A builder of forging-shop equipment wants a rail-bound manipulator to sell to open-die forges. It grips a hot ingot by its forged neck, carries it to the press, and turns, raises and aims it between strokes. Cranes and chains do this today, slowly and with people close to hot steel. Under the press the ingot sinks and grows lengthwise, and the machine must give way. Heat, scale and water reach everything in front. If power or any one supply line fails, the ingot must neither fall nor be let go.

The maker runs machining, welding, plate and tube shops, heat treatment, a sand foundry, a small forge, and paint and electrical shops. Its suppliers offer gears, bearings, hydraulics, plastics and rubber mouldings, die castings, sheet pressings and controls.

| Need | Target or limit |
|---|---|
| Volume | 3 a year |
| Rated load | 1,000 kN, 2,500 kN m at the jaws, on a 1,300 mm neck |
| Necks gripped | 700 to 1,800 mm |
| Track (given) | DIN 536 A150 rails, gauge 4,300 mm |
| Travel | 18 m, 450 mm/s |
| Ingot axis above rail | 1,550 to 2,700 mm |
| Parallel side shift | ±220 mm |
| Slew from centre; tilt | ±4.5°; ±6° |
| Give along the track under the press | ±180 mm |
| Rotation | endless, 500 kN m, 9 rpm (not together) |
| Space for the machine, without ingot | 4.0 m each side of track centre, 6.0 m above rail, 17 m long |
| Supply | 690 V, 660 kW installed |
| Mass with track, empty | 285 t |
| Cost to build | €4.5 million |

The designer's answer:

**What a 100 t ingot does to its holder**

The ingot weighs 981 kN and hangs 2,500 mm ahead of the jaws. The jaws turn on a long tube, the peel. I hang the peel on trunnions 3,420 mm behind the jaw pins and hold its tail 2,800 mm further back. The tail must then be pushed down with 981 × 5.92 / 2.8 = 2.1 MN. The trunnions carry 3.1 MN, and about 3.7 MN with the peel's own weight.

**Hanging the peel rather than sliding it**

A peel carried up columns needs guide shoes. With shoes 2 m apart, the ingot alone presses each with about 981 × 5.9 / 2 = 2.9 MN, sliding in scale. I choose two overhead levers, whose pins sit in closed bores. They pivot 2,800 mm apart on two box walls, and couplers 700 mm below the pivots make them turn alike. The tail's upward push on the rear lever then helps to lift the front one.

The levers reach 1,781 mm and turn about 54°. The ingot's axis moves from 1,409 to 3,011 mm above the rail, and the lever tops stay at 5.3 m.

**Lifting and tilting with one cylinder size**

Ingot, peel, tongs and hangers weigh about 1.77 MN. At full lift the load acts 1,493 mm from the pivot and the cylinders 1,050 mm, which asks 2.5 MN. Lever weight and leaning forces raise this to an estimated 3.2 MN in the worst pose, 3.5 MN with friction.

Two 280 mm bores at 32 MPa give 3.94 MN. Two of 250 mm would give 3.14 MN and stall. Tilt uses two cylinders of the same section, 3.94 MN against 2.1 MN. Recoil uses the same bore too, so base eyes, glands, pistons and bases repeat six times. That serves the cost aim.

**One ram is both shaft and cylinder**

A 340 mm ram runs through the front lever into a housing at each end. It carries the hangers and shifts them sideways with 11 MPa × 90,800 mm² = 1.0 MN. A separate shaft and cylinder would need another set of guides.

At full shift the less loaded bearing carries 1.55 MN, 635 mm from the end of the stiffening sleeve. That is 985 kN m, or 255 MPa in the bare ram. S355 this thick yields at little more, so the ram is 42CrMo4.

A double-rod cylinder under the peel moves its tail sideways with 643 kN. With the ram it gives a parallel shift; against the ram, slew. Its shoes ride up ground ways on the walls.

Two long ties run from the hangers to recoil cylinders on the walls. Their ±130 mm becomes about ±205 mm at the trunnions. Accumulators let lift and recoil yield to the press. Screw drives would need a separate spring for that.

**Turning without end**

The spindle is 1,000 mm across. Behind its inner web, where the bore widens to 780 mm, the ingot bends it with 4.7 MN m over a section of 0.055 m³, or 85 MPa. Two spherical roller bearings 3.5 m apart carry it. The front one floats and the rear one takes thrust.

Two hydraulic gear motors give 105 kN m each. Through 17 and 44 teeth that is 545 kN m at the spindle. Their small displacement gives 10 rpm at less torque. The same motor drives the travel, so I buy one type.

**Biting the neck**

A cylinder on each tong lever would put two long cylinders and their hoses on the rotating head. One 570 mm cylinder inside the spindle pushes a crosshead with 8.2 MN, and toggle links spread the levers. On a 1,300 mm neck each jaw presses with 4.6 MN.

When the levers stand upright, the load's moment drags each jaw along the neck with 2,500 / 1.3 = 1.9 MN. That asks a friction of 0.42, so the jaws are grooved and fluted to bite. Oil pressure falls as the toggles straighten, to keep each pair of links below 7.4 MN.

**Staying on the rails**

Two rocking two-wheel bogies carry the front and two single wheels the rear. Raised load and full braking both lift the rear axle. I estimate 740 kN left on it before braking and 600 kN of uplift from braking.

Four counterweight plates, 34 t, give 335 × 10.72 / 5.97 = 600 kN of those 740. Without them the wheels would lift. Stacked in the last 800 mm, they keep the machine near 15.3 m at full reach.

Driven rear wheels would grip with roughly 0.15 × 740 = 110 kN, while 404 t at 0.5 m/s² needs 200 kN. Driven front wheels would put motors into hot, rocking bogies. Racks beside the rails give 827 kN without slip, and the encoders stay true.

**Making three a year**

No press tool or die pays at this volume. Walls, levers and frames are S355 plate, flame-cut and welded, with seats bored afterwards so that weld shrinkage does not matter. Pins are sawn or turned from 42CrMo4, induction-hardened and ground.

Sand casting is kept for shapes that plate cannot give: collars, wheels, tong head, tong levers and jaws. The spindle is also cast, because our forge cannot take it. Large gears, racks, bearings, valves and pumps are bought.

**Oil, power and lines**

Four 160 kW pumps draw from an 8,000 L tank; accumulators cover peaks. Each of the eight axes has a servo valve on one manifold. Hoses for the lift and the front lever run in trays along the wall feet; those for tilt and peel loop over from the bulkhead. Supply cables arrive on a short boom that reaches 3.5 m from the track centre.

Load-holding valves hold the lift, a check valve holds the grip, and burst valves sit in the lift and tilt ports.

**Putting it together and keeping it going**

The carriage is welded, fitted with bogies and drives, and set on the track. Lift cylinders follow. The peel is built aside with spindle, tongs, hangers, slew, tilt and recoil cylinders, then lowered between the walls. The rear lever comes next, then the front lever with its ram already threaded. Pivot, cylinder and hanger pins join them, and the power unit goes on last.

The lift, tilt, recoil and slew glands come out with their rings. Drive shims restore the rack mesh as wheels and rails wear. Most plain pivots have grease nipples; a pump feeds the hanger pins.

**Check against the brief**

- Volume: met in kind; nothing needs a die.
- Rated load: lift force met, 3.94 MN against an estimated 3.5. The bite on the neck is to be tested, as are the tong levers, where I estimate 400 MPa against a yield of 550. Lifting gear is held to 1.5 against yield, here 367 MPa. Thicker walls would harden less deeply and yield sooner, so the levers must be cast in a nickel-alloyed steel that yields at 700 MPa, which allows 467. The fatigue of ram and spindle is still to be worked out.
- Necks: met, about 600 to 2,000 mm.
- Track: met in size, A150 rails at 4,300 mm. Whether they bear (404 × 9.81 − 140) / 4 = 956 kN a front wheel in full braking must be worked out. Travel: met, 20 m and 500 mm/s.
- Axis height: met, 1,409 to 3,011 mm.
- Side shift: met, ±250 mm. The recoil ties then pass only a few millimetres from the lever cheeks, so the last of the stroke is to be tested.
- Slew: met from centre, ±5.1°. The controls keep the two strokes within 190 mm of each other. At full side shift both are at their ends, so it slews one way only.
- Tilt: ±7.0°, but at the lowest lift an upright tong lever would meet the floor, so the controls must limit nose-down there. At 1,550 mm, 6° leaves the lever only a few millimetres and is to be tested. The drawn ingot's far end would need 7,550 × sin 6° + 1,000 × cos 6° = 1,784 mm where 1,700 are free, so the floor there must be sunk or the buyer asked to take less tilt.
- Give: met in stroke, about ±205 mm. How softly it follows the press is to be tested.
- Rotation: 10 rpm met. 545 kN m leaves 8% for losses in lines, gears and bearings, which have to be worked out.
- Space: met, at 3.5 m, 5.3 m and about 15.3 m.
- Supply: met, 690 V; 4 × 160 + 15 kW and about 1 kW of controls.
- Mass: missed. I estimate 322 t; thick plate and counterweights are the price of simple welding and steady rear wheels. Losing 37 t would take thinner, ribbed walls and frames, with more welding. Even from the walls alone, whose middle lies 2.5 m behind the bogie pins, that is 363 × 2.5 / 5.97 = 152 kN off the rear wheels, where full braking leaves only 140, so the machine would also have to brake more gently. Will the buyer take the machine at this weight?
- Power or line failure: valves provided, to be tested. A hose leak below the burst valves' 350 L/min would still let the ingot sink, so lift and tilt need load-holding valves on the cylinders, not at the manifold. As the neck cools and shrinks, oil locked behind a check valve loses pressure, so before release the grip cylinder also needs an accumulator on its side of that valve. Its size, and its place in the turning spindle's bore ahead of the cylinder, are still to be worked out.
- Heat, scale and water: wipers and seals are drawn, heat shields aren't. How hot the front seals and hoses get must be worked out.
- Cost: not costed yet, which must be done before release. The repeated cylinder parts, single motor type, plate structure and few castings serve it.

One more weak spot: our lathe and mill are too small for the spindle's outside and the tong head's faces. The grinder takes only 0.4 mm a side there, and no sand casting of this size leaves mould and quench so true. Both must be cast with full allowance and turned and milled by an outside shop, which is still to be found.

The model doesn't have any of these changes yet: it still has the heavy walls and frames and tong levers of the weaker steel, and it lacks the load-holding valves on the cylinders, the accumulator on the grip cylinder's side of the check valve and the full casting allowance and outside machining for the spindle and tong head.

design.py (build123d, millimetres) builds the pieces and their assembly, and ends with product, the parts list, where each made piece names the folder of its shop programs. Its other words: bodies: what moves as one, the first standing still; joins: how the copies of a body hold; joints: a tree, each at 0 in the pose drawn; stops: copies that meet at the end of a range; loops: pins that close a linkage; couples: gears, screws, belts and cables; followers: pushed along until they touch; cables: drawn only; order: each copy with the way it comes from, and how far; show: about six seconds of the product at work; stands: false if it is held, hung or bolted down; mounted: what a wall, door or bench holds; yearly: how many are made in a year; spec: the ratings, loads, sizes and flows of such a product; drives: what moves each axis; tools: tool points with their payload; tolerances: datums, sizes and fits that matter, by piece. Part 1 of 7:

FILE: design.py
"""Rail-bound forging manipulator for 1,000 kN at 2,500 kN m.

x runs across the track, y rearward along it, z up from the foot of the rails.
Plates lie about their middle plane; pins and screws bear on z = 0 and point to -z.
"""

import math

from build123d import *


SIDES = (-1, 1)

# Screws, ISO 4762 10.9, torqued and set with thread-locking compound: pitch, clearance hole, head diameter, key
PITCH = {4: 0.7, 8: 1.25, 12: 1.75, 16: 2, 20: 2.5, 22: 1.5, 24: 3, 33: 2, 36: 4, 48: 5, 60: 2, 64: 6, 110: 6, 210: 4}
CLEAR = {4: 4.3, 8: 9, 12: 13.5, 16: 17.5, 20: 22, 24: 26, 36: 39, 48: 52, 64: 70}
HEAD = {4: 7, 8: 13, 12: 18, 16: 24, 20: 30, 24: 36, 36: 54, 48: 72, 64: 96}
KEY = {4: 3, 8: 6, 12: 10, 16: 14, 20: 17, 24: 19, 36: 27, 48: 36, 64: 46}
SUNK_HEAD = 33.6  # ISO 10642 M16
FITTING_L, SENSOR_L = 60, 60
FLANGE_T = 40  # every flange that an M20 x 70 passes
PORT, MAIN_PORT, NIPPLE = 33, 60, 22  # oil ports M33 x 2 (ISO 9974) and M60 x 2 seal on a flat, machined face; grease points are M22 x 1.5
TAP_DEPTH, PORT_DEPTH = 48, {NIPPLE: 14, PORT: 18, 36: 24, MAIN_PORT: 26, 110: 60}
BOSS_HOLE, PORT_BOSS_H = 32, 34  # a round wall takes its port in a welded boss
GREASE_AT, GREASE_HOLE = 40, 12

# Fits, on the diameter
RUN = 0.2  # about H8/e8, taken off the pin
SHRINK, DOWEL_FIT = 0.08, 0.04  # interference: added to a made bush, taken off the seat of what is bought or ground
LEAD_IN, SEAL_LEAD = 1, (2, 3.4)  # a plain chamfer; the depth and length of the 30 degree cone that a seal rides over
SQUEEZE = 1.15  # a seal is drawn free, and is this much thicker than its room
STATIC_T, STATIC_W, STATIC_GROOVE = 5, 8, 11  # a square-section sealing ring as squeezed, and its groove's width
WEAR_PLATE, WEAR_SCREWS = (100, 200, 20), 150  # VDI 3357
WELD_GAP = 0.4  # loaded welds go right through; their grooves and beads are left out
EDGE_BREAK = 0.5  # on the cut edges that a hand or a hose meets
CORNER_GAP = 3  # keeps an edge out of the round that the torch leaves in an inside corner

# Track
GAUGE = 4300
RAIL_H, RAIL_HEAD, RAIL_FOOT, RAIL_WEB = 150, 150, 220, 80  # DIN 536 A150
TRAVEL_AHEAD, TRAVEL_BACK = 8000, 12000
STOP_L, TRACK_BUFFER, TRACK_BUFFER_Z = 700, (250, 375), 475
RUN_OUT = STOP_L + TRACK_BUFFER[1]
MODULE, RIM_MODULE, PRESSURE_ANGLE, BACKLASH, ROOT_R, GEAR_T = 30, 28, 20, 0.6, 9, 170
PINION_TEETH, RIM_TEETH, RACK_TEETH = 17, 44, 232
TOOTH = math.pi * MODULE
RACK_X, RACK_PITCH_Z = 1570, 130  # a rack lies beside each rail, out of the way of tongs and falling scale
PINION_R = MODULE * PINION_TEETH / 2
TRAVEL_PINION = Vector(6500, RACK_PITCH_Z + PINION_R)
RACK_Y = TRAVEL_PINION.X - 92 * TOOTH
RACK_BACKLASH, DRIVE_SHIM_T = 3, 10  # the pinions may sink 4.5 before they bind, and a thinner shim lifts them again
DRIVE_T, DRIVE_FOOT, DRIVE_DOWEL, DRIVE_DOWEL_SEAT = 80, (380, 880, 50), (40, 120), 60
DRIVE_DOWELS = [Vector(0, s * 390) for s in SIDES]
DRIVE_BOLTS = [at + Vector(x, 0) for at in DRIVE_DOWELS for x in (-140, -70, 70, 140)]
DRIVE_TOP = -DRIVE_SHIM_T - DRIVE_FOOT[2]  # from the floor's underside

# Walls: corners as (y, z)
WALL_IN, WALL_OUT, SKIN_T, RIM_T = 1900, 2400, 100, 60
WALL_W = WALL_OUT - WALL_IN
WALL_GAP = WALL_W - 2 * SKIN_T
SILL_Z, NOSE_Z, SEAM_Z, WALL_TOP, SEAM_GAP = 210, 1260, 3230, 4000, 8
NOSE_Y, RECESS_Y, WALL_END = 610, 2100, 5850
WALL_EDGE = [(WALL_END, SILL_Z), (WALL_END, 3650), (5500, WALL_TOP), (2300, WALL_TOP), (NOSE_Y, 1660), (NOSE_Y, NOSE_Z)]
DOOR_Y, DOOR_Z = (4760, 5560), (510, 1830)
DOOR_BOSS, DOOR_BOSS_AT = (90, 50), (5270, 1910)
POSTS_Y = (2900, 3800, DOOR_Y[0] - RIM_T / 2, DOOR_Y[1] + RIM_T / 2)
SEAM_RIB_Y = 1860
STEP_Y, STEP_W, STEP_H, STEP_WALL = (3220, 5000), 250, 290, 12
LAMP_Z, LAMP_HOLE = 1420, (1500, 1900)
SIGNS = [(2190, 1680, 340, 250), (2190, 1490, 340, 100), (3900, 1610, 310, 150), (7160, 1620, 120, 160)]  # y, z, width, height
TANK_SIGN, STOP_Z = (6930, 2260), 1500
FRONT_PIVOT, REAR_PIVOT = Vector(2600, 3630), Vector(5400, 3630)
FRONT_PIN_D, FRONT_BUSH_D, FRONT_BOSS_D, REAR_BOSS_D, BOSS_T = 380, 420, 520, 420, 70
MAIN_D, MAIN_BUSH_D, MAIN_BUSH_L = 320, 380, 190  # rear pivots and tong pivots
PIVOT_BUSH_END, REAR_GREASE_X = WALL_IN - 3, 1750

# Bogies and wheels
WHEEL_D, WHEEL_FLANGE_D, WHEEL_W, TREAD_W = 900, 950, 270, RAIL_HEAD + 15  # the sloping flanges clear the rail's rounded head by 10 a side
AXLE_D, WHEEL_BEARING_D, WHEEL_BEARING_W = 200, 310, 150
WHEEL_COVER, WHEEL_BOLT_R, WHEEL_BOLTS = (420, 280, 20), 185, 6
AXLE_Z = RAIL_H + WHEEL_D / 2
BOGIE_PIN, WHEEL_BASE, REAR_AXLE_Y = Vector(1030, 1450), 980, 7000
BOGIE_W, BOGIE_SIDE_T, BOGIE_COVER_T, BOGIE_L, BOGIE_FOOT, BOGIE_TOP = 600, 150, 40, 2060, 190, 1240
BOGIE_EDGE = [(590, BOGIE_TOP), (400, BOGIE_TOP), (0, 870), (0, BOGIE_FOOT)]
EAR_T, AXLE_BUSH_D, LIFTING_HOLES = 80, 240, 460

# Rear frame and power unit
HOUSE_END, HOUSE_TOP, HOUSE_END_T, ROOF_T = 7800, 2040, 60, 60
HOUSE_VENT = (1550, 25)  # a slot under the roof
FRAME_HALF = GAUGE / 2 - BOGIE_W / 2
FRAME_T, FLOOR_Z = 200, 1000
DECK_L, DECK_T, DECK_WIDE_L, TAIL_HALF, GIRDER_T, DECK_RIB = 3550, 60, 2600, 1440, 100, (40, 250)  # the deck narrows to its tail
DECK_END, GIRDER_X, GIRDER_H = HOUSE_END + DECK_L, TAIL_HALF - GIRDER_T / 2, FLOOR_Z - DECK_T - SILL_Z
DECK_EDGE = [(FRAME_HALF, HOUSE_END), (FRAME_HALF, HOUSE_END + DECK_WIDE_L), (TAIL_HALF, DECK_END)]
BEAM_Y, BEAM_W, BEAM_H, BEAM_WALL = 2500, 600, 300, 40
TRAY_Y, TRAY_W, TRAY_H, TRAY_WALL = BEAM_Y + BEAM_W / 2 + 20, 300, 85, 10
COUNTERWEIGHT, COUNTERWEIGHTS = (2 * TAIL_HALF, 1890, 200), 4  # they stand at the deck's tail, and keep the rear wheels down under the rated load and full braking
ROOF_Z = HOUSE_TOP + ROOF_T
TANK_X, TANK_Y, TANK_TOP, TANK_T = (-WALL_OUT, 1100), (5990, HOUSE_END), 3430, 20
TANK_H = TANK_TOP - TANK_T - ROOF_Z
PUMPS_X, PUMP_Y, PUMP_FEET = (-1270, -430, 430, 1270), 9470, (700, 510)
PUMP_AXIS, PUMP_PORT_Y, PUMP_BOX, PUMP_BOX_Y = FLANGE_T + 315, -970, (380, 380, 530), -200  # motors of frame IEC 315 L; the terminal box's top is measured from the axis
STARTERS, STARTER_FEET, STARTER_PLINTH, STARTER_DOORS = (1800, 500, 2000), (1900, 400), 100, 4
SUCTION_X, SUCTION_Z, SUCTION_D, COCK_L = (-1270, -430, 430, 1000), ROOF_Z + 200, 100, 150
DRAIN_AT, BAFFLE, BAFFLE_Y = (-2000, ROOF_Z + 80), (3000, 900, 10), 7100
MANHOLE_AT, MANHOLE_D, MANHOLE_BOLT_R, MANHOLE_BOLTS = (-1700, 6650), 600, 340, 8
FILTER_AT, LID_FEET, COOLER_AT, COOLER, COOLER_FEET = (-950, 6300), 380, (230, 6670), (1700, 1300, 650), (1600, 1200)
CIRCUITS = {"travel": 4, "lift": 5, "slew": 2, "rotation": 4, "grip": 4, "side shift": 2, "tilt": 4, "recoil": 6}  # a valve each, and its outlets, from A and B in turn
MANIFOLD, MANIFOLD_Y, MANIFOLD_BOLTS, VALVE_PITCH, VALVE_Y, VALVE_FOOT_T = (2700, 480, 340), 6790, (2460, 390), 290, -110, 42
VALVE_BOLTS = [Vector(s * x, s * y) for s in SIDES for x, y in ((65.1, 46.05), (65.1, -46.05), (-11.9, 46.05))]  # ISO 4401-08, seen from above the manifold; piloted and drained inside the valve
VALVE_P, VALVE_T, VALVE_A, VALVE_B = Vector(11.9, 28.55), Vector(-35.7, 28.55), Vector(-11.9, -28.55), Vector(35.7, -28.55)
VALVE_PINS, VALVE_WAY = [Vector(29.4, 50.85), Vector(-35.7, -46.05)], 25
OUTLET_DROP, OUTLET_STEP, GALLERIES = 50, 45, [(85, 110), (-45, 270)]  # pressure and return gallery as (y, depth)
SPRINGS_X, SPRINGS_Y, SPRING_FEET, SPRING_PORT = -1620, (8000, 8330, 8660), 200, (70, 290)  # gas springs of lift and recoil
BLOCK, BLOCK_Y, BLOCK_BOLTS, BLOCK_BOLT_Y, BLOCK_GALLERY = (2800, 300, 220), 7980, 2660, 95, (-40, -120)
ACCUMULATORS_X, MAIN_PORT_X, GREASE_PUMP_AT = (-750, 0, 750), 870, (1900, 6300)
RETURN_HOLE, FLOOR_HOLE, WINDOW_W, CABLE_HOLE, INLETS_Z = (1650, 6750), (250, 6170), 3200, Vector(-280, 150), (1420, 1250)
CABINET, CABINET_AT, CABINET_FEET = (1100, 600, 1500), (1800, 7300), (900, 360)
MODULE_FEET, DOOR_SCREWS, STOP_BUTTON_Z, DOOR_EARTH, ROOF_EARTH = 400, (1060, 1000), -200, (400, -550), Vector(0, -260)
HANDLE_AT, HINGE, HINGES_Z = (400, 400), (24, 60), (250, 1250)
MODULE_SIZES = [(340, 280), (340, 240), (150, 160), (150, 130), (270, 240), (270, 70)]  # height, depth
MODULES_AT = [(x, z) for z in (400, 790, 1220) for x in (250, -250)]
BOARD, BOARD_AT, BOARD_SPACER, BOARD_INLET_X, BOARD_TERMINAL_Y = (140, 60, 1.6), (-250, 975), 10, -25, 24
BOARD_HOLES = [(x, s * BOARD_TERMINAL_Y) for x in (-64, 0, 64) for s in SIDES]
BOARD_OUTLETS_X = sorted(s * (14 + 12 * k) for s in SIDES for k in range(len(CIRCUITS) // 2))
RAILING_D, RAILING_WALL, RAILING_W, RAILING_H, RAILING_R, RAILING_FOOT = 42, 3, 780, 1100, 130, (70, 70, 12)
RAILING_IN, RAILING_PITCH = 50, 865
LADDER_W, LADDER_RUNGS, LADDER_BAYS = 600, (0, -280, -560), (0, 3)  # one leads to the cabinet, one to the aisle before the starters
MAST_Y, MAST_D, MAST_W, MAST_TOP, MAST_T = 7580, 440, 190, 4750, 30
BOOM_Z, BOOM_L, BOOM_SECTION, FEED_Z, FEED_HOLE = (3680, 4620), 500, (160, 140, 8), 4050, 160
FEED_BOX, FEED_FEET = (400, 1100, 570), (300, 700)

# Levers: points from the pivot as (y, z)
RAM_AT, TUBE_AT, LIFT_PIN_AT, CRANK_AT = Vector(-1700, -530), Vector(-1700, 160), Vector(-1130, -700), Vector(210, -700)
CHEEK_HOLLOW, CORE_HOLLOW, HOUSING_TURN = (-780, -830, -150), (-1210, -310, -215), 22.5
HOSE_WAY = RAM_AT + Vector(470, 0).rotate(Axis.Z, HOUSING_TURN)
LUG_T, LUG_GAP, LUG_R, CRANK_R = 70, 170, 190, 220
LUG_X = (LUG_GAP + LUG_T) / 2
CHEEK_W = LUG_GAP + 2 * LUG_T
CHEEK_X, PAD_T = 1715, 30
CHEEK_IN, CHEEK_OUT = CHEEK_X - CHEEK_W / 2, CHEEK_X + CHEEK_W / 2
CROSS_TUBE_D, CROSS_TUBE_WALL, TUBE_RING, ROCKER_D = 660, 60, (740, 16), 560
DISTRIBUTOR, DISTRIBUTOR_AT = (70, 140, 110), RAM_AT - Vector(0, 400)
LINK_T, THRUST_PLAY, CAST_PLAY = 160, 1, 2
FRONT_WASHER_D, WASHER_BOLT_R, WASHER_SINK = 600, 255, 4  # the screws' heads lie under the face that wears
WASHER_T = WALL_IN - THRUST_PLAY / 2 - CHEEK_OUT  # ground to suit the welded walls
REAR_PLAY = 3  # the rear lever's end play takes up the scatter of its tube and of the welded walls
REAR_WASHER_T, REAR_WASHER_BOLT_R = WALL_IN - REAR_PLAY / 2 - CHEEK_OUT, (ROCKER_D + MAIN_BUSH_D) / 4
PIVOT_SPAN = REAR_PIVOT.X - FRONT_PIVOT.X

# Side shift and hangers
RAM = FRONT_PIVOT + RAM_AT
SHIFT, RAM_D = 250, 340
HOUSING_D, HOUSING_WALL, HOUSING_L, HOUSING_FLANGE_D, HOUSING_BOLT_R, HOUSING_BOLTS = 480, 65, 470, 590, 270, 16
CAP_CHAMFER = 8  # the widest that the shop can grind on a disc of this size
HOUSING_X = CHEEK_OUT + PAD_T
RAM_L = 2 * (HOUSING_X + FLANGE_T + HOUSING_L - SHIFT)
RAM_SEAT_D, RAM_BEARING_W, RAM_BALL_D, PACKING_D, PACKING_L = 460, 160, 420, 380, 100
NECK_RING_L, NECK_FLOAT = HOUSING_X - PACKING_L - CHEEK_IN - RAM_BEARING_W, 3
WIPER_COVER, WIPER_BOLT_R, WIPER_BOLTS = (600, 18), 265, 12
PROBE_HOLE, MAGNET = (45, 600), (20, 10)
HANGER_X, COLLAR_W, COLLAR_R, COLLAR_LUG_T = 1140, 300, 340, 130
BARREL_D, BARREL_L, BARREL_RING, BARREL_HOLE = 550, 2 * (HANGER_X - CAST_PLAY) - COLLAR_W, (620, 40), 60
RAM_SLEEVE_D, SLEEVE_BUSH_D, SLEEVE_GREASE_AT = 440, 480, 25
RAM_RING_D, RAM_RING_L, RECESS_D, RAM_RING_BOLT_R, RAM_RING_BOLTS = 520, 35, 530, 195, 16
RAM_RING_X = HANGER_X + COLLAR_W / 2 - RAM_RING_L
SLEEVE_BUSH_L = COLLAR_W - 2 * (RAM_RING_L + CAST_PLAY)
SWAY_Z, FORK_Z, TRUNNION_Z = 2510, 2030, 1410
SMALL_D, SMALL_BUSH_D, SMALL_BUSH_L, EYE_BUSH_L = 200, 230, 200, LUG_GAP - 2
HANGER_R, HANGER_BLOCK = 240, (340, 320, 410)
SMALL_FLANGE_D, SMALL_FLANGE_T = 270, COLLAR_R - COLLAR_LUG_T - THRUST_PLAY - HANGER_BLOCK[2] / 2
HANGER_SCREWS = [Vector(125, 0).rotate(Axis.Z, 35 * s) for s in SIDES]  # above the pin, where the lug is wide
KEEPER_T, TRUNNION_KEEPER, FORK_KEEPER = 20, (440, 314, 195, 8), (320, 210, 140, 4)  # outside, inside, radius and number of screws
JUNCTION_BOX, JUNCTION_Z, JUNCTION_FEET, PLUG_Z = (280, 375, 70), 1812, 340, 2140
BRACKET_X, BRACKET_T, BRACKET_FOOT = 750, 120, -720
BUFFER_Z, BUFFER_D, BUFFER_L, BUFFER_BALL_X, BUFFER_LUG_X, BUFFER_LUG_T = 2560, 210, 1230, 700, 320, 150
BUFFER_BALL_R, BUFFER_NECK_R, BUFFER_SOCKET = 42, 24, (68, 30)  # the socket's radius, and how far it closes over the ball
PAD_W, PAD_GUIDE, PAD_KEEPER, BUFFER_STROKE = 220, (42, 40, 340), (40, 80, 340), 40
PAD_PLAY = 2  # between the two guides, which are welded on singly
BUFFER_LUG_R, BUFFER_COLLAR, BUFFER_SHOULDER_X = 160, (240, 30), BUFFER_LUG_X + BUFFER_LUG_T / 2
BUFFER_NUT, NUT_SLOT = (270, 30), (10, 20)  # lock nut HM 42 T

# Lift, tilt and recoil cylinders share bore, eyes, glands and pistons
BORE, TUBE_D, ROD_D = 280, 360, 160
EYE_PIN_D, EYE_BEARING_D, EYE_BEARING_W, EYE_BALL_D, EYE_T = 140, 230, 80, 200, 80
BASE_NECK, BASE_T, ROD_NECK, PISTON_L, ROD_SPIGOT, GLAND_L, GLAND_NOSE = 400, 100, 260, 140, 30, 180, 50
RELIEF = 2 * SEAL_LEAD[0]  # the mouth is wider than the bore, so that the piston's seal passes the port unhurt
GLAND_BOLT_R, GLAND_BOLTS, GLAND_SPIGOT_D, GLAND_TIE_R = 161, 16, 200, 120
WIPER_T, WIPER_W, WIPER_Z, GUIDE_RING_T, GUIDE_RING_W, GUIDE_RINGS_Z = 7.5, 10, FLANGE_T - 11, 1.5, 20, (-30, -110)
WIRE_OUT, SENSOR_R, TAG_GAP, TAG_T = 35, 40, 30, 8
SEAL_W, SEAL_T, ROD_SEAL_Z, O_RING, O_RING_Z, BOLT_SINK = 24, 10, -40, 7, -90, 66
O_RING_GROOVE, BACK_UP_T = (5.6, 10), 2.5  # depth, and width without the back-up ring
BACK_UP_Z = O_RING_Z + (O_RING_GROOVE[1] + BACK_UP_T) / 2
O_RING_SEATED_Z = BACK_UP_Z - (BACK_UP_T + O_RING) / 2  # the oil lays the O-ring against its back-up ring
FORK_GAP, FORK_L, FORK_R, FORK_T, FORK_BLOCK_T = 330, 480, 170, 50, 150
LIFT_FOOT, LIFT_STROKE, LIFT_SHUT = Vector(BEAM_Y, 730), 1170, 2350
TILT_X, TILT_STROKE, TILT_SHUT, TILT_GAP, TILT_LUG_R = 970, 690, 1850, 210, 170
TILT_LUG_X, TILT_W = (TILT_GAP + LUG_T) / 2, TILT_GAP + 2 * LUG_T
TILT_TOP = REAR_PIVOT + RAM_AT
TILT_FOOT = TILT_TOP - Vector(0, TILT_SHUT + TILT_STROKE / 2)
ROCKER_WEB_T, ROCKER_WEB_END, TILT_WEB_H, TILT_WEB_END = 80, 270, 200, 220  # each web ends so far from its pin, clear of the eye
ROCKER_WEB_L = math.floor(RAM_AT.length - ROCKER_D / 2 - ROCKER_WEB_END)
ANCHOR, ANCHOR_NECK, RECOIL_STROKE, TIE_L = Vector(1610, 5400, 2470), 250, 260, 2400
RECOIL_SHUT = round((ANCHOR - Vector(HANGER_X, RAM.X, FORK_Z)).length - RECOIL_STROKE / 2, 1)
PIN_HEAD_T, CENTRE_DEPTH = 30, 12
PIN_HEAD = {EYE_PIN_D: (240, 100), AXLE_D: (290, 125)}  # diameter, radius of its two screws
NIPPLE_WELL, NIPPLE_COLLAR = (44, 20), 28

# Slew cylinder under the peel. Its barrel rides on the stay bar in two bushes, which take the moment of its eye off rod and glands
SLEW_AT, SLEW_X = Vector(3040, 840), -400
SLEW_BORE, SLEW_TUBE_D, SLEW_ROD_D, SLEW_GLAND_L, SLEW_BOLT_R, SLEW_BOLTS = 200, 280, 120, 200, 122, 12
SLEW_L = 2 * SHIFT + PISTON_L + 2 * SLEW_GLAND_L
SLEW_SPIGOT_D, SLEW_TIE_R = 148, 88
SLEW_PIN_D, SLEW_PIN_L, SLEW_PIN_AT, SLEW_SEAL_AT, SLEW_RINGS_AT = 40, 190, 42, -20, (-53, 8)
SLIDER, SLIDER_R, BAND_T, BAND_R, BAND_SPAN = Vector(-700, SLEW_AT.X, 1140), 195, 60, 180, 300
EYE_RISE = SLIDER.Z - SLEW_AT.Y
SADDLE_DROP, SLEW_COLLAR = 70, (304, 100)  # the bands reach down to this level, and the stay lugs up to it
SHOE_PLATES, SHOE_SIDE_PLATES, SIDE_PLATE_AT = (-105, EYE_RISE), (-50, 160), 35  # the upper plate lies level with the eye, so that the thrust does not cock the slide
SHOE, SHOE_BACK, SOCKET_L = (260, EYE_RISE - SHOE_PLATES[0] + WEAR_PLATE[0], 55), (240, 410, 90), 255  # the shoe's top passes outside the coupler
SHOE_FOOT = SHOE_PLATES[0] - WEAR_PLATE[0] / 2
WAY_Z, SLEW_WAY, SHIM_T, GUIDE = 300, (2720, 440, 20), 5, (2400, 60, 110)
GUIDE_Y = (SHOE[0] + THRUST_PLAY + GUIDE[1]) / 2 + WEAR_PLATE[2]
GUIDE_SCREWS = range(75, GUIDE[0], 250)
SHOE_X = WALL_IN - SHIM_T - SLEW_WAY[2] - THRUST_PLAY / 2 - WEAR_PLATE[2]
SLEW_ROD_L = 2 * (SHOE_X - SHOE[2] - SHOE_BACK[2])
BAR_D, BAR_L, BAR_LUG_T, SLIDER_L, SLEW_BEARING = 175, 1020, 80, 100, (180, 290, 100, 250, 155)  # the bearing's wide inner ring follows tilt and slew together
STAY_D, STAY_DROP, STAY_BUSH, STAY_ARM_T, STAY_BOSS_R = 240, 275, (260, 100), 200, 170
STAY_X, STAY_SPAN = SLEW_ROD_L / 2 - SOCKET_L, SLEW_L - STAY_BUSH[1]

# Peel
AXIS_Z = 1660
HEAD_FLANGE_D, HEAD_FLANGE_T, HEAD_FLANGE_Y, HEAD_BOLT_R, HEAD_BOLTS = 1540, 150, 350, 700, 30
SPINDLE_D, SHANK_D, JOURNAL_D, SPIGOT, SPINDLE_FILLET = 1000, 980, 950, 30, 45
SPINDLE_MOUTH, SPINDLE_THROAT, SPINDLE_BORE, WEB_Y, WEB_T = (860, 240), 680, 780, 1130, 120
BEARING_D, BEARING_W, BEARING_FLOAT, REAR_BEARING_D, REAR_BEARING_W, SEAT_T = 1220, 165, 5, 1250, 224, 200  # 238/1000 and 239/950
PEEL_D, PEEL_WALL = 1300, 80
YOKE_Y, YOKE_BACK_Y, YOKE_BACK_T, YOKE_HALF, YOKE_TOP, CASE_Y = 580, 1020, 150, 830, 690, 4080
TILT_WEB_L = CASE_Y - TILT_FOOT.X - TILT_WEB_END
TRUNNION_D, TRUNNION_L, TRUNNION_BEARING, TRUNNION_BLOCK, CAP_BOLT_R = 240, 590, (340, 100, 300, 220), (260, 280, 190), 70
COVER_D, COVER_BOLT_R, COVER_BOLTS, SLEEVE_D, LIP_T, LIP_W = 1450, HEAD_BOLT_R, HEAD_BOLTS // 3, 1160, 30, 25  # the cover's screws are turned through the holes in the spindle's flange
BEARING_Y = YOKE_Y + LIP_W + BEARING_FLOAT
BEARING_SHRINK = 0.4  # r6: an inner ring turns under a standing load, and goes on hot
RING_STRETCH = BEARING_SHRINK - SHRINK  # the inner rings are drawn as they sit, stretched by so much over their catalogue bores
SPACER_D, SPACER_BORE, SPACER_LAND, SPACER_L = 1021, 1001, (SPINDLE_D - 0.5, 40), CASE_Y - BEARING_Y - BEARING_W
GREASE_BAFFLE_T, GREASE_GROOVE = 12, (4, 22)
RETAINER, RETAINER_BOLT_R, RETAINER_BOLTS, GEAR_SPACER = (1400, 1170), 672, 24, (1030, 46)
CASE_R, CASE_LOBE_R, CASE_ROOM, CASE_LINER_T, CASE_RIM_T, MOUNT_T = 765, 330, (705, 275), 50, 200, 100
YOKE_GREASE_Z, CASE_GREASE_AT = 150, Vector(600, 0).rotate(Axis.Z, 75)
REAR_GREASE_AT, CASE_DRAIN_X = Vector(0, CASE_R + 10).rotate(Axis.Z, 180 / RETAINER_BOLTS), 530
SPINDLE_END = CASE_Y + REAR_BEARING_W + GEAR_SPACER[1]
SLEEVE_L = BEARING_Y - HEAD_FLANGE_Y - HEAD_FLANGE_T
CASE_END = CASE_Y + SEAT_T + CASE_LINER_T + CASE_RIM_T + MOUNT_T
PINION_ANGLE = 5 * 360 / RIM_TEETH  # from straight down
PINIONS = [Vector(0, -RIM_MODULE * (RIM_TEETH + PINION_TEETH) / 2).rotate(Axis.Z, s * PINION_ANGLE) for s in SIDES]
CASE_BOLTS = [Vector((CASE_R + CASE_ROOM[0]) / 2, 0).rotate(Axis.Z, a) for a in range(0, 181, 30)] + [Vector(s * x, y) for s in SIDES for x, y in ((750, -200), (820, -370), (230, -740), (290, -900))]
CASE_DOWELS = [Vector(s * 740, -300) for s in SIDES]
CASE_DRAINS = [Pos(s * CASE_DRAIN_X, PINIONS[0].Y - CASE_LOBE_R) * Rot(90, 0, 0) for s in SIDES]
REAR_GREASE = Plane(REAR_GREASE_AT + Vector(0, 0, (SEAT_T - REAR_BEARING_W) / 2), z_dir=REAR_GREASE_AT).location  # in the case's wall, over the rear bearing's groove
MOTOR_SPIGOT_D, MOTOR_FLANGE_D, MOTOR_FLANGE_T, MOTOR_BOLT_R, MOTOR_BOLTS, MOTOR_L = 420, 620, 70, 270, 16, 965
SHAFT_D, SPLINE_MODULE, SPLINE_TEETH, PINION_GAP = 220, 8, 26, 10  # spline DIN 5480 220 x 8 x 26
PINION_CAP, PINION_SCREWS, HUB_PROUD = (280, 30), 4, 1  # the hub stands proud of the shaft, so that the cap clamps it to the shoulder
SHAFT_END = HUB_PROUD - MOUNT_T - PINION_GAP - GEAR_T
MOTOR_X = RACK_X - GEAR_T / 2 - PINION_GAP - MOUNT_T
DRIVE_X = MOTOR_X + DRIVE_T / 2
END_BOLT_R, END_PLACES, END_DOWELS, DOWEL_D, DOWEL_L, DOWEL_SEAT, DOWEL_SLOT_L = 432, 30, 3, 50, 300, 70, 54
END_HOLES = [Vector(END_BOLT_R, 0).rotate(Axis.Z, k * 360 / END_PLACES) for k in range(END_PLACES)]
END_DOWELS_AT = END_HOLES[::END_PLACES // END_DOWELS]
END_BOLTS_AT = [at for at in END_HOLES if at not in END_DOWELS_AT]
GRIP_BORE, GRIP_TUBE_D, GRIP_ROD_D, GRIP_CAP_T, GRIP_HEAD_T, GRIP_BOLT_R, GRIP_BOLTS = 570, 700, 240, 198, 160, 322, 40
GRIP_PLATE_T, GRIP_BACK_T, GRIP_SEAL_W, GRIP_RING_W, GRIP_CORE_D, GRIP_GLAND_D, GRIP_STOP = 160, 60, 40, 30, 540, 280, (420, 300, 60)
GRIP_CORE_T = GRIP_SEAL_W + 2 * GRIP_RING_W
GRIP_FACE_SEAL_D, GRIP_SEAL_Z, GRIP_RING_Z, GRIP_WIPER_Z = 584, -50, -20, 11 - GRIP_HEAD_T
PIPE_D, PIPE_BORE, PORT_BLOCK = 30, 22, (36, 44, 60)
PIPE_R = (GRIP_TUBE_D + PORT_BLOCK[0]) / 2
UNION_BOLT_R, UNION_L, UNION_POST, UNION_POST_DROP = 240, 300, 160, 700

# Tongs: points as (y, distance from the peel's axis), or from the pin that a piece turns on
TONG_TURN = 42
TONG_PIN, JAW_AT, TAIL_AT = Vector(-1300, 570), Vector(-1220, 290), Vector(580, 510)
GRIP_SHUT, GRIP_OPEN = 17, -19  # lever angles for 0.6 m, and to pass over 2 m
TOGGLE_L, TOGGLE_R, TOGGLE_T, TOGGLE_PIN_D, TOGGLE_BUSH_D = 1090, 170, 130, 240, 280
TOGGLE_GAP = 2 * (TOGGLE_T + THRUST_PLAY)
TOGGLE_SLOT = TOGGLE_GAP + 20
CROSSHEAD_PIN_R, CROSSHEAD_T, CROSSHEAD_BACK, CROSSHEAD_DISC, CROSSHEAD_HALF, CROSSHEAD_LAND = 175, 130, 260, (640, 200), 340, -60
WAY_Y, WAY_L = CROSSHEAD_HALF + WEAR_PLATE[2] + THRUST_PLAY / 2, 1130
WAY_MIDDLE = HEAD_FLANGE_Y - SPIGOT - 5 - WAY_L / 2
NECK_D, NECK_BORE, CAST_WALL, TONGUE_HALF, TONGUE_R, TONGUE_WEB, TONG_BUSH_L = 1180, 910, 140, 470, 330, 110, 400
LEVER_HALF, LEVER_FLAT, LEVER_CHEEK_T, LEVER_BOSS_R, PRONG_IN, TAIL_T, TAIL_R, TAIL_CAP = 630, 440, 150, 385, 400, 170, 230, (290, 30)
LEVER_BLEND, JAW_PIN_D, JAW_CAP, JAW_PIN_SINK = (-670, -150, -300), 220, (250, 30), 55  # the pin's seat ends where the bevelled prong still closes round it
LEVER_BEAM_X, PRONG_NOSE = -20, (-1430, 50)  # ahead of the pin the prongs are thinner
PLAIN_PIN_L, TAIL_PIN_L, JAW_PIN_L, LONGEST_WAY = TOGGLE_GAP + 2 * CROSSHEAD_T, TOGGLE_GAP + 2 * TAIL_T, 2 * (LEVER_HALF - JAW_PIN_SINK), 270
TONG_CAP_D, TONG_CAP_BOLT_R, TONG_CAP_BOLTS = 500, 115, 6
JAW_HALF, JAW_FRONT, JAW_WING, JAW_BACK, JAW_WALL, JAW_VEE, JAW_SLOT = 575, -380, 290, 560, 130, 17, (40, 260)
JAW_GROOVES, JAW_GROOVE, JAW_FLUTES, JAW_FLUTE = range(-300, 500, 120), (50, 20), range(-315, 316, 90), (30, 15)
INGOT_NECK_D, INGOT_D, INGOT_Y = 1300, 2000, (-1900, -3050, -3600, -6750)


def crosshead_y(lever_angle):
    tail = TONG_PIN + TAIL_AT.rotate(Axis.Z, lever_angle)
    return tail.X + math.sqrt(TOGGLE_L**2 - (tail.Y - CROSSHEAD_PIN_R) ** 2)


CROSSHEAD_Y = crosshead_y(0)
GRIP_BACK, GRIP_AHEAD = round(crosshead_y(GRIP_OPEN) - CROSSHEAD_Y), round(CROSSHEAD_Y - crosshead_y(GRIP_SHUT))
GRIP_CAP_Y = SPINDLE_END + GEAR_T
GRIP_PISTON_L = GRIP_PLATE_T + GRIP_CORE_T + GRIP_BACK_T
GRIP_PISTON_Y = GRIP_CAP_Y - GRIP_BACK - GRIP_PISTON_L
GRIP_TUBE_L = GRIP_BACK + GRIP_AHEAD + GRIP_PISTON_L + GRIP_STOP[2] - STATIC_T
GRIP_ROD_Y = CROSSHEAD_Y + CROSSHEAD_BACK + CROSSHEAD_DISC[1]


# ---- Shapes and features that many pieces share

UP, DOWN = (Align.CENTER, Align.CENTER, Align.MIN), (Align.CENTER, Align.CENTER, Align.MAX)


def belt(*corners):
    """The face that a belt wraps, counter-clockwise, round corners (x, y) or discs (x, y, radius); a negative radius is a hollow."""
    discs = [(Vector(c[0], c[1]), c[2] if len(c) > 2 else 0) for c in corners]
    runs, edges = [], []
    for (a, ra), (b, rb) in zip(discs, discs[1:] + discs[:1]):
        way = (b - a).normalized().rotate(Axis.Z, -math.degrees(math.asin((rb - ra) / (b - a).length)))
        out = Vector(way.Y, -way.X)
        runs.append((a + out * ra, b + out * rb, way))
    for (a, b, way), (c, _, _) in zip(runs, runs[1:] + runs[:1]):
        edges.append(Edge.make_line(a, b))
        if (c - b).length > 1e-6:
            edges.append(Edge.make_tangent_arc(b, way, c))
    return Face(Wire(edges))


def disc(at, radius):
    return at.X, at.Y, radius


def mirrored(*corners):
    """The corners of the right half, going up, and then those of the left half."""
    return [*corners, *((-c[0], *c[1:]) for c in reversed(corners) if c[0])]


def inset(edge, t):
    """The corners of an open outline, moved t to its left."""
    points = [Vector(p) for p in edge]
    lefts = [(b - a).normalized().rotate(Axis.Z, 90) for a, b in zip(points, points[1:])]
    return [p + (m + n) * (t / (1 + m.dot(n))) for p, m, n in zip(points, lefts[:1] + lefts, lefts + lefts[-1:])]


def along_edge(edge, i):
    a, b = Vector(edge[i]), Vector(edge[i + 1])
    return Plane(a, x_dir=b - a, z_dir=(0, 0, 1))


def tapped(d, depth=TAP_DEPTH):
    """A blind thread at each current location."""
    Cylinder(d / 2, depth, align=DOWN, mode=Mode.SUBTRACT)
    Cylinder((d - PITCH[d]) / 2, depth + 3 * PITCH[d], align=DOWN, mode=Mode.SUBTRACT)


def drilled(d, depth):
    Cylinder(d / 2, depth, align=DOWN, mode=Mode.SUBTRACT)


def pointed(d, depth):
    """A blind hole that ends in the drill's point."""
    add(turned((0, 0), (d / 2, 0), (d / 2, -depth), (0, -depth - 0.3 * d)), mode=Mode.SUBTRACT)


def port(depth, d=PORT):
    """A port and the passage behind it."""
    drilled(d, PORT_DEPTH[d] + PITCH[d] * 1.5)
    pointed(d - PITCH[d], depth)


def countersunk(t):
    """For an M16 through a plate that is t thick."""
    sink = (SUNK_HEAD - CLEAR[16]) / 2
    add(turned((0, 0), (SUNK_HEAD / 2, 0), (CLEAR[16] / 2, -sink), (CLEAR[16] / 2, -t), (0, -t)), mode=Mode.SUBTRACT)


def grease_way(end, d, depth, thread=NIPPLE):
    """From a thread in a pin's end along the pin, and out to its bush"""
    with Locations(end * Pos(GREASE_AT, 0)):
        port(depth + 10, thread)
    with Locations(end * facing((d / 2, 0, -depth), (1, 0, 0)).location):
        drilled(GREASE_HOLE, d / 2 - GREASE_AT)


def grease_hole(at, wall):
    """A thread for a grease point, through the wall round a bush"""
    with Locations(facing(at, (at[0], 0, 0))):
        port(wall + 5, NIPPLE)


def ends(length):
    """The two end faces of a piece that lies along z."""
    return [Rot(a, 0, 0) * Pos(0, 0, length / 2) for a in (0, 180)]


def gallery(length, y, z):
    """A passage along x, drilled from both ends and plugged."""
    for s in SIDES:
        with Locations(facing((s * length / 2, y, z), (s, 0, 0))):
            drilled(110, PORT_DEPTH[110] + 10)
            drilled(110 - PITCH[110], length / 2)


def sensor_seat(at):
    """An M20 in a ring's edge, for a draw-wire encoder."""
    with Locations(facing(at, (at.X, at.Y, 0))):
        tapped(20, 28)


def facing(at, way):
    return Plane(at, z_dir=way)


def pin_seat(at, d):
    """The bore for a headed pin in a plate, and the threads for its two screws."""
    with Locations(at):
        Hole(d / 2)
        with GridLocations(2 * PIN_HEAD[d][1], 0, 2, 1):
            Hole(10)


def bar(x, y, z):
    with BuildPart() as p:
        Box(x, y, z)
    return p.part


def ring(outside, inside, length):
    with BuildPart() as p:
        Cylinder(outside / 2, length)
        if inside:
            Hole(inside / 2)
    return p.part


def box_section(w, h, wall, length):
    with BuildPart() as p:
        with BuildSketch():
            Rectangle(w, h)
            Rectangle(w - 2 * wall, h - 2 * wall, mode=Mode.SUBTRACT)
        extrude(amount=length / 2, both=True)
    return p.part


def flange(outside, inside, t, bolt_r, bolts, hole, start=0):
    with BuildPart() as p:
        add(ring(outside, inside, t))
        with PolarLocations(bolt_r, bolts, start):
            Hole(hole / 2)
    return p.part


def strip(edge, i, t, width):
    """A mitred flat that covers one side of an outline."""
    inner, plane = inset(edge, t), along_edge(edge, i)
    corners = [plane.to_local_coords(Vector(c)) for c in (edge[i], edge[i + 1], inner[i + 1], inner[i])]
    with BuildPart() as p:
        extrude(belt(*[(c.X, c.Y) for c in corners]), width / 2, both=True)
    return p.part


def turned(*profile):
    """A body of revolution about z from its corners (radius, z)."""
    with BuildPart() as p:
        with BuildSketch(Plane.XZ):
            Polygon(*profile, align=None)
        revolve(axis=Axis.Z)
    return p.part


def bush(outside, inside, length):
    """With a groove that spreads the grease."""
    with BuildPart() as p:
        add(ring(outside + SHRINK, inside, length))
        chamfer(p.edges().filter_by(GeomType.CIRCLE), LEAD_IN)
        groove(inside + 6, inside, 0, GREASE_HOLE)
    return p.part


def wide_bush(outside, inside, length, grease_at=None):
    with BuildPart() as p:
        add(ring(outside + SHRINK, inside, length))
        chamfer(p.edges().filter_by(GeomType.CIRCLE), LEAD_IN)
        if grease_at is not None:
            with Locations(facing((outside / 2 + 1, 0, grease_at), (1, 0, 0))):
                drilled(GREASE_HOLE, (outside - inside) / 2 + 3)
    return p.part


def shaft(d, length, lead=(LEAD_IN, LEAD_IN)):
    """With a lead-in at each end."""
    r, half = d / 2, length / 2
    return turned((0, -half), (r - lead[0], -half), (r, lead[1] - half), (r, half - lead[1]), (r - lead[0], half), (0, half))


def headed_pin(d, grip, screws=None):
    with BuildPart() as p:
        Cylinder((d - RUN) / 2, grip, align=DOWN)
        chamfer(p.edges().sort_by(Axis.Z)[0], 3)
        with Locations((0, 0, -grip)):
            Cone(CENTRE_DEPTH * math.tan(math.radians(30)), 0, CENTRE_DEPTH, align=UP, mode=Mode.SUBTRACT)
        Cylinder(PIN_HEAD[d][0] / 2, PIN_HEAD_T, align=UP)
        chamfer(p.edges().sort_by(Axis.Z)[-1], 3)
        with Locations(*screws or [(s * PIN_HEAD[d][1], 0) for s in SIDES]):
            Hole(CLEAR[20] / 2)
    return p.part


def greased_pin(d, grip):
    with BuildPart() as p:
        add(headed_pin(d, grip))
        grease_way(Pos(0, 0, PIN_HEAD_T), d, PIN_HEAD_T + grip / 2)
    return p.part


def gear_outline(teeth, module):
    """Involute teeth, the first on +x. No hob or mill in the shop reaches this module, so racks and gears come from a gear cutter"""
    pitch = module * teeth / 2
    base, tip, root = pitch * math.cos(math.radians(PRESSURE_ANGLE)), pitch + module, pitch - 1.25 * module
    roll = lambda r: math.tan(a := math.acos(min(base / r, 1))) - a
    half = lambda r: math.degrees((math.pi * module - BACKLASH) / (4 * pitch) + roll(pitch) - roll(r))
    foot, edges = max(base, root), []
    for k in range(teeth):
        at = lambda r, s, n=k: Vector(r, 0).rotate(Axis.Z, n * 360 / teeth + s * half(r))
        for s in SIDES:
            if root < foot:
                edges.append(Edge.make_line(at(root, s), at(foot, s)))
            edges += [Edge.make_three_point_arc(at(a, s), at((a + b) / 2, s), at(b, s)) for a, b in ((foot, pitch), (pitch, tip))]
        edges += [Edge.make_line(at(tip, -1), at(tip, 1)), Edge.make_line(at(root, 1), at(root, -1, k + 1))]
    face = Face(Wire(edges))
    return face.fillet_2d(ROOT_R, [v for v in face.vertices() if Vector(v).length < root + 0.01])


# ---- Track

def make_rail():
    with BuildPart() as p:
        half = [(RAIL_FOOT / 2, 0), (RAIL_FOOT / 2, 14), (RAIL_WEB / 2, 45), (RAIL_WEB / 2, 85), (RAIL_HEAD / 2, 98), (RAIL_HEAD / 2 - 10, RAIL_H - 10, 10)]
        extrude(belt(*mirrored(*half)), TRAVEL_AHEAD + HOUSE_END + TRAVEL_BACK + 2 * RUN_OUT)
    return p.part


def make_buffer_stop():
    with BuildPart() as p:
        extrude(belt((150, 0), (STOP_L, 0), (350, 600), (0, 600), (0, 350), (150, 350)), RAIL_HEAD / 2, both=True)
        with Locations(facing((0, TRACK_BUFFER_Z, 0), (-1, 0, 0))):
            tapped(24)
    return p.part


def make_rack():
    """Between the rails the floor lies level with their feet. The foundation and the butt joints of the rack's lengths are left out"""
    slope, root, end = math.tan(math.radians(PRESSURE_ANGLE)), RACK_PITCH_Z - 1.25 * MODULE, RACK_TEETH * TOOTH
    flank = lambda z: TOOTH / 4 - RACK_BACKLASH / 2 - (z - RACK_PITCH_Z) * slope
    tooth = [(flank(root), root), (flank(RACK_PITCH_Z + MODULE), RACK_PITCH_Z + MODULE)]
    teeth = [((k + 0.5) * TOOTH + x, z) for k in reversed(range(RACK_TEETH)) for x, z in mirrored(*tooth)]
    with BuildPart() as p:
        face = belt((0, 0), (end, 0), (end, root), *teeth, (0, root))
        extrude(face.fillet_2d(ROOT_R, [v for v in face.vertices() if abs(v.Y - root) < 0.01 and 1 < v.X < end - 1]), GEAR_T / 2, both=True)
    return p.part


# ---- Walls

def skin():
    with BuildPart() as p:
        extrude(belt(*[(c.X, c.Y) for c in inset(WALL_EDGE, RIM_T)], (RECESS_Y, NOSE_Z), (RECESS_Y, SILL_Z)), SKIN_T / 2, both=True)
        with Locations((DOOR_Y[0], DOOR_Z[0])):
            Box(DOOR_Y[1] - DOOR_Y[0], DOOR_Z[1] - DOOR_Z[0], SKIN_T, align=(Align.MIN, Align.MIN, Align.CENTER), mode=Mode.SUBTRACT)
        for at, d in ((FRONT_PIVOT, FRONT_PIN_D), (REAR_PIVOT, MAIN_D), (BOGIE_PIN, AXLE_BUSH_D)):
            with Locations(at):
                Hole(d / 2)
    return p.part


def make_inner_skin():
    with BuildPart() as p:
        add(skin())
        with Locations(LAMP_HOLE):
            Hole(20)  # the lamp's cable
        with Locations(*[(SLEW_AT.X + s * GUIDE_Y, WAY_Z + z) for s in SIDES for z in GUIDE_SCREWS]):
            Hole(10)
    return p.part


def make_lower_skin():
    with BuildPart() as p:
        add(skin())
        split(bisect_by=Plane.ZX.offset(SEAM_Z - SEAM_GAP / 2), keep=Keep.BOTTOM)
        with Locations(facing((DOOR_Y[1], STOP_Z, 0), (-1, 0, 0))):
            tapped(20, 28)
    return p.part


def make_upper_skin():
    with BuildPart() as p:
        add(skin())
        split(bisect_by=Plane.ZX.offset(SEAM_Z + SEAM_GAP / 2), keep=Keep.TOP)
    return p.part


def make_rear_rim():
    return strip(WALL_EDGE, 0, RIM_T, WALL_W)


def make_corner_rim():
    return strip(WALL_EDGE, 1, RIM_T, WALL_W)


def make_top_rim():
    return strip(WALL_EDGE, 2, RIM_T, WALL_W)


def make_sloping_rim():
    return strip(WALL_EDGE, 3, RIM_T, WALL_W)


def make_nose_rim():
    with BuildPart() as p:
        add(strip(WALL_EDGE, 4, RIM_T, WALL_W))
        with Locations(facing((WALL_EDGE[4][1] - LAMP_Z, 0, 0), (0, -1, 0))):
            Hole(32)  # M64 for the lamp
    return p.part


def make_sill():
    return bar(WALL_END - RIM_T - RECESS_Y, RIM_T, WALL_GAP)


def make_seam_rib():
    return bar(WALL_END - RIM_T - SEAM_RIB_Y, RIM_T, WALL_GAP)


def make_nose_floor():
    return bar(RECESS_Y - NOSE_Y - RIM_T, RIM_T, WALL_GAP)


def make_recess_rib():
    return bar(NOSE_Z - SILL_Z, RIM_T, WALL_GAP)


def make_wall_post():
    return bar(SEAM_Z - SILL_Z - 1.5 * RIM_T, RIM_T, WALL_GAP)


def make_door_rib():
    return bar(DOOR_Y[1] - DOOR_Y[0], RIM_T, WALL_GAP)


def make_front_boss():
    return flange(FRONT_BOSS_D, FRONT_PIN_D, BOSS_T, (FRONT_BOSS_D + FRONT_PIN_D) / 4, 4, 20, 45)


def make_rear_boss():
    return flange(REAR_BOSS_D, MAIN_D, BOSS_T, (REAR_BOSS_D + MAIN_D) / 4, 4, 20, 45)


def make_door_boss():
    return ring(DOOR_BOSS[0], 0, DOOR_BOSS[1])


def pivot_cover(boss, pin):
    with BuildPart() as p:
        add(flange(boss, 0, FLANGE_T, (boss + pin) / 4, 4, CLEAR[20], 45))
        with PolarLocations(CAP_BOLT_R, 2):
            Hole(CLEAR[20] / 2)
    return p.part


def make_front_cover():
    return pivot_cover(FRONT_BOSS_D, FRONT_PIN_D)


def make_rear_cover():
    return pivot_cover(REAR_BOSS_D, MAIN_D)


def stub_pin(d, length):
    with BuildPart() as p:
        Cylinder(d / 2, length, align=DOWN)
        chamfer(p.edges().filter_by(GeomType.CIRCLE), LEAD_IN)
        with PolarLocations(CAP_BOLT_R, 2):
            tapped(20)
    return p.part


def make_front_pivot_pin():
    length = WALL_OUT + BOSS_T - CHEEK_IN
    with BuildPart() as p:
        add(stub_pin(FRONT_PIN_D - RUN, length))
        grease_way(Pos(0, 0, -length) * Rot(180, 0, 0), FRONT_PIN_D, CHEEK_W / 2)
    return p.part


def make_rear_pivot_pin():
    return stub_pin(MAIN_D - RUN, BOSS_T + WALL_W + MAIN_BUSH_L + 20)

def make_step():
    with BuildPart() as p:
        add(box_section(STEP_W, STEP_H, STEP_WALL, STEP_Y[1] - STEP_Y[0] - 2 * STEP_WALL))
        with Locations(facing((0, -STEP_H / 2, 0), (0, -1, 0))):
            drilled(12, STEP_WALL)  # vent
    return p.part


def make_step_end():
    return bar(STEP_W, STEP_H, STEP_WALL)


def make_large_sign():
    return bar(*SIGNS[0][2:], 2)


def make_narrow_sign():
    return bar(*SIGNS[1][2:], 2)


def make_small_sign():
    return bar(*SIGNS[2][2:], 2)


def make_upright_sign():
    return bar(*SIGNS[3][2:], 2)


def way_bar(length, width, t, rows):
    with BuildPart() as p:
        Box(length, width, t, align=(Align.MIN, Align.CENTER, Align.MIN))
        with Locations(*[(x, y) for x in GUIDE_SCREWS for y in rows]):
            Hole(CLEAR[20] / 2)
    return p.part


def make_slew_shim():
    """Chosen in thickness, so that the ways stand parallel on the welded walls"""
    return way_bar(*SLEW_WAY[:2], SHIM_T, (-GUIDE_Y, GUIDE_Y))


def make_slew_way():
    return way_bar(*SLEW_WAY, (-GUIDE_Y, GUIDE_Y))


def make_slew_guide():
    return way_bar(*GUIDE, [0])


def make_hose_tray():
    with BuildPart() as p:
        with BuildSketch():
            Rectangle(TRAY_W, TRAY_H, align=(Align.CENTER, Align.MIN))
            with Locations((0, TRAY_WALL)):
                Rectangle(TRAY_W - 2 * TRAY_WALL, TRAY_H, align=(Align.CENTER, Align.MIN), mode=Mode.SUBTRACT)
        extrude(amount=WALL_END - TRAY_Y)
    return p.part


def make_anchor_arm():
    reach = WALL_IN - ANCHOR.X + CHEEK_W / 2
    with BuildPart() as p:
        extrude(belt((0, -LUG_R - 150), (reach, -LUG_R - 40), (reach, LUG_R), (0, LUG_R)), FRAME_T / 2, both=True)
    return p.part


def lug(neck, radius, deeper):
    """One of a pair of lugs for a cylinder's eye; its foot lies at x = neck."""
    with BuildPart() as p:
        extrude(belt((0, 0, radius), (neck, -radius - deeper), (neck, radius)), LUG_T / 2, both=True)
        pin_seat((0, 0), EYE_PIN_D)
    return p.part


def make_anchor_lug():
    return lug(ANCHOR_NECK, LUG_R, 40)


def make_lift_lug():
    foot = LIFT_FOOT.Y - SILL_Z - BEAM_H
    with BuildPart() as p:
        extrude(belt((0, 0, LUG_R), (-BEAM_W / 2 + 30, -foot), (BEAM_W / 2 - 30, -foot)), LUG_T / 2, both=True)
        pin_seat((0, 0), EYE_PIN_D)
    return p.part


# ---- Cross members, rear frame and power unit

def make_cross_beam():
    with BuildPart() as p:
        add(box_section(BEAM_W, BEAM_H, BEAM_WALL, 2 * WALL_IN))
        with Locations(facing((0, -BEAM_H / 2, 0), (0, -1, 0))):
            drilled(20, BEAM_WALL)  # vent
    return p.part


def cross_wall(window_w, low, high):
    with BuildPart() as p:
        with BuildSketch():
            with Locations((0, (SILL_Z + HOUSE_TOP) / 2)):
                Rectangle(2 * FRAME_HALF, HOUSE_TOP - SILL_Z)
            with Locations((0, (low + high) / 2)):
                RectangleRounded(window_w, high - low, 100, mode=Mode.SUBTRACT)
        extrude(amount=FRAME_T / 2, both=True)
    return p.part


def make_bulkhead():
    return cross_wall(WINDOW_W, FLOOR_Z + 60, FLOOR_Z + 440)


def make_portal():
    return cross_wall(WINDOW_W, FLOOR_Z, HOUSE_TOP - 250)


def make_floor():
    middle = (WALL_END + HOUSE_END) / 2
    with BuildPart() as p:
        Box(2 * FRAME_HALF, HOUSE_END - WALL_END - 2 * FRAME_T, FRAME_T)
        with Locations((0, MANIFOLD_Y - middle, FRAME_T / 2)), GridLocations(*MANIFOLD_BOLTS, 2, 2):
            tapped(48, 110)
        with Locations(*[Pos(s * DRIVE_X, TRAVEL_PINION.X - middle, -FRAME_T / 2) * Rot(180, 0, 0) for s in SIDES]):
            with Locations(*DRIVE_BOLTS):
                tapped(36, 76)
            with Locations(*DRIVE_DOWELS):
                pointed(DRIVE_DOWEL[0] - DOWEL_FIT, DRIVE_DOWEL_SEAT)
        with BuildSketch(), Locations(*[(s * FLOOR_HOLE[0], WALL_END + FRAME_T - middle) for s in SIDES]):
            RectangleRounded(260, 440, 60)  # notches for the travel motors' hoses
        extrude(amount=FRAME_T / 2, both=True, mode=Mode.SUBTRACT)
    return p.part


def deck_bays():
    """The middles of the bays along the deck's edge, the far side's first: y points up and z outward."""
    edge = [Vector(at) for at in mirrored(*DECK_EDGE)]
    bays = []
    for i, count in ((0, 3), (1, 1), (3, 1), (4, 3)):
        middle, way = (edge[i] + edge[i + 1]) / 2, (edge[i + 1] - edge[i]).normalized()
        bays += [Plane(middle + way * (k - (count - 1) / 2) * RAILING_PITCH, x_dir=way, z_dir=way.rotate(Axis.Z, -90)).location for k in range(count)]
    return bays


def make_deck():
    with BuildPart() as p:
        extrude(belt(*mirrored(*DECK_EDGE)), DECK_T / 2, both=True)
        for places, feet in (([(x, PUMP_Y) for x in PUMPS_X], PUMP_FEET), ([(SPRINGS_X, y) for y in SPRINGS_Y], (SPRING_FEET, SPRING_FEET)), ([(0, DECK_END - STARTERS[1] / 2)], STARTER_FEET)):
            with Locations(*places), GridLocations(*feet, 2, 2):
                Hole(10)
        with Locations((0, BLOCK_Y + BLOCK_BOLT_Y)), GridLocations(BLOCK_BOLTS, 0, 2, 1):
            Hole(18)
        with Locations(*[deck_bays()[k] for k in LADDER_BAYS]), GridLocations(LADDER_W, 0, 2, 1):
            tapped(20)
    return p.part


def make_deck_rib():
    """One lies under each row of the pumps' feet"""
    return bar(2 * GIRDER_X - GIRDER_T, DECK_RIB[1], DECK_RIB[0])


def make_counterweight():
    return bar(*COUNTERWEIGHT)


def make_girder():
    return bar(DECK_L, GIRDER_H, GIRDER_T)


def make_house_side():
    with BuildPart() as p:
        with Locations((WALL_END, SILL_Z)):
            Box(HOUSE_END - HOUSE_END_T - WALL_END, HOUSE_TOP - SILL_Z, BOGIE_SIDE_T, align=(Align.MIN, Align.MIN, Align.CENTER))
        with Locations(((WALL_END + HOUSE_END) / 2, HOUSE_TOP)):
            Box(*HOUSE_VENT, BOGIE_SIDE_T, align=(Align.CENTER, Align.MAX, Align.CENTER), mode=Mode.SUBTRACT)
        pin_seat((REAR_AXLE_Y, AXLE_Z), AXLE_D)
    return p.part


def make_house_end():
    with BuildPart() as p:
        with Locations((0, (SILL_Z + HOUSE_TOP) / 2)):
            Box(BOGIE_W, HOUSE_TOP - SILL_Z, HOUSE_END_T)
        with Locations((0, STOP_Z)):
            Hole(10)
    return p.part
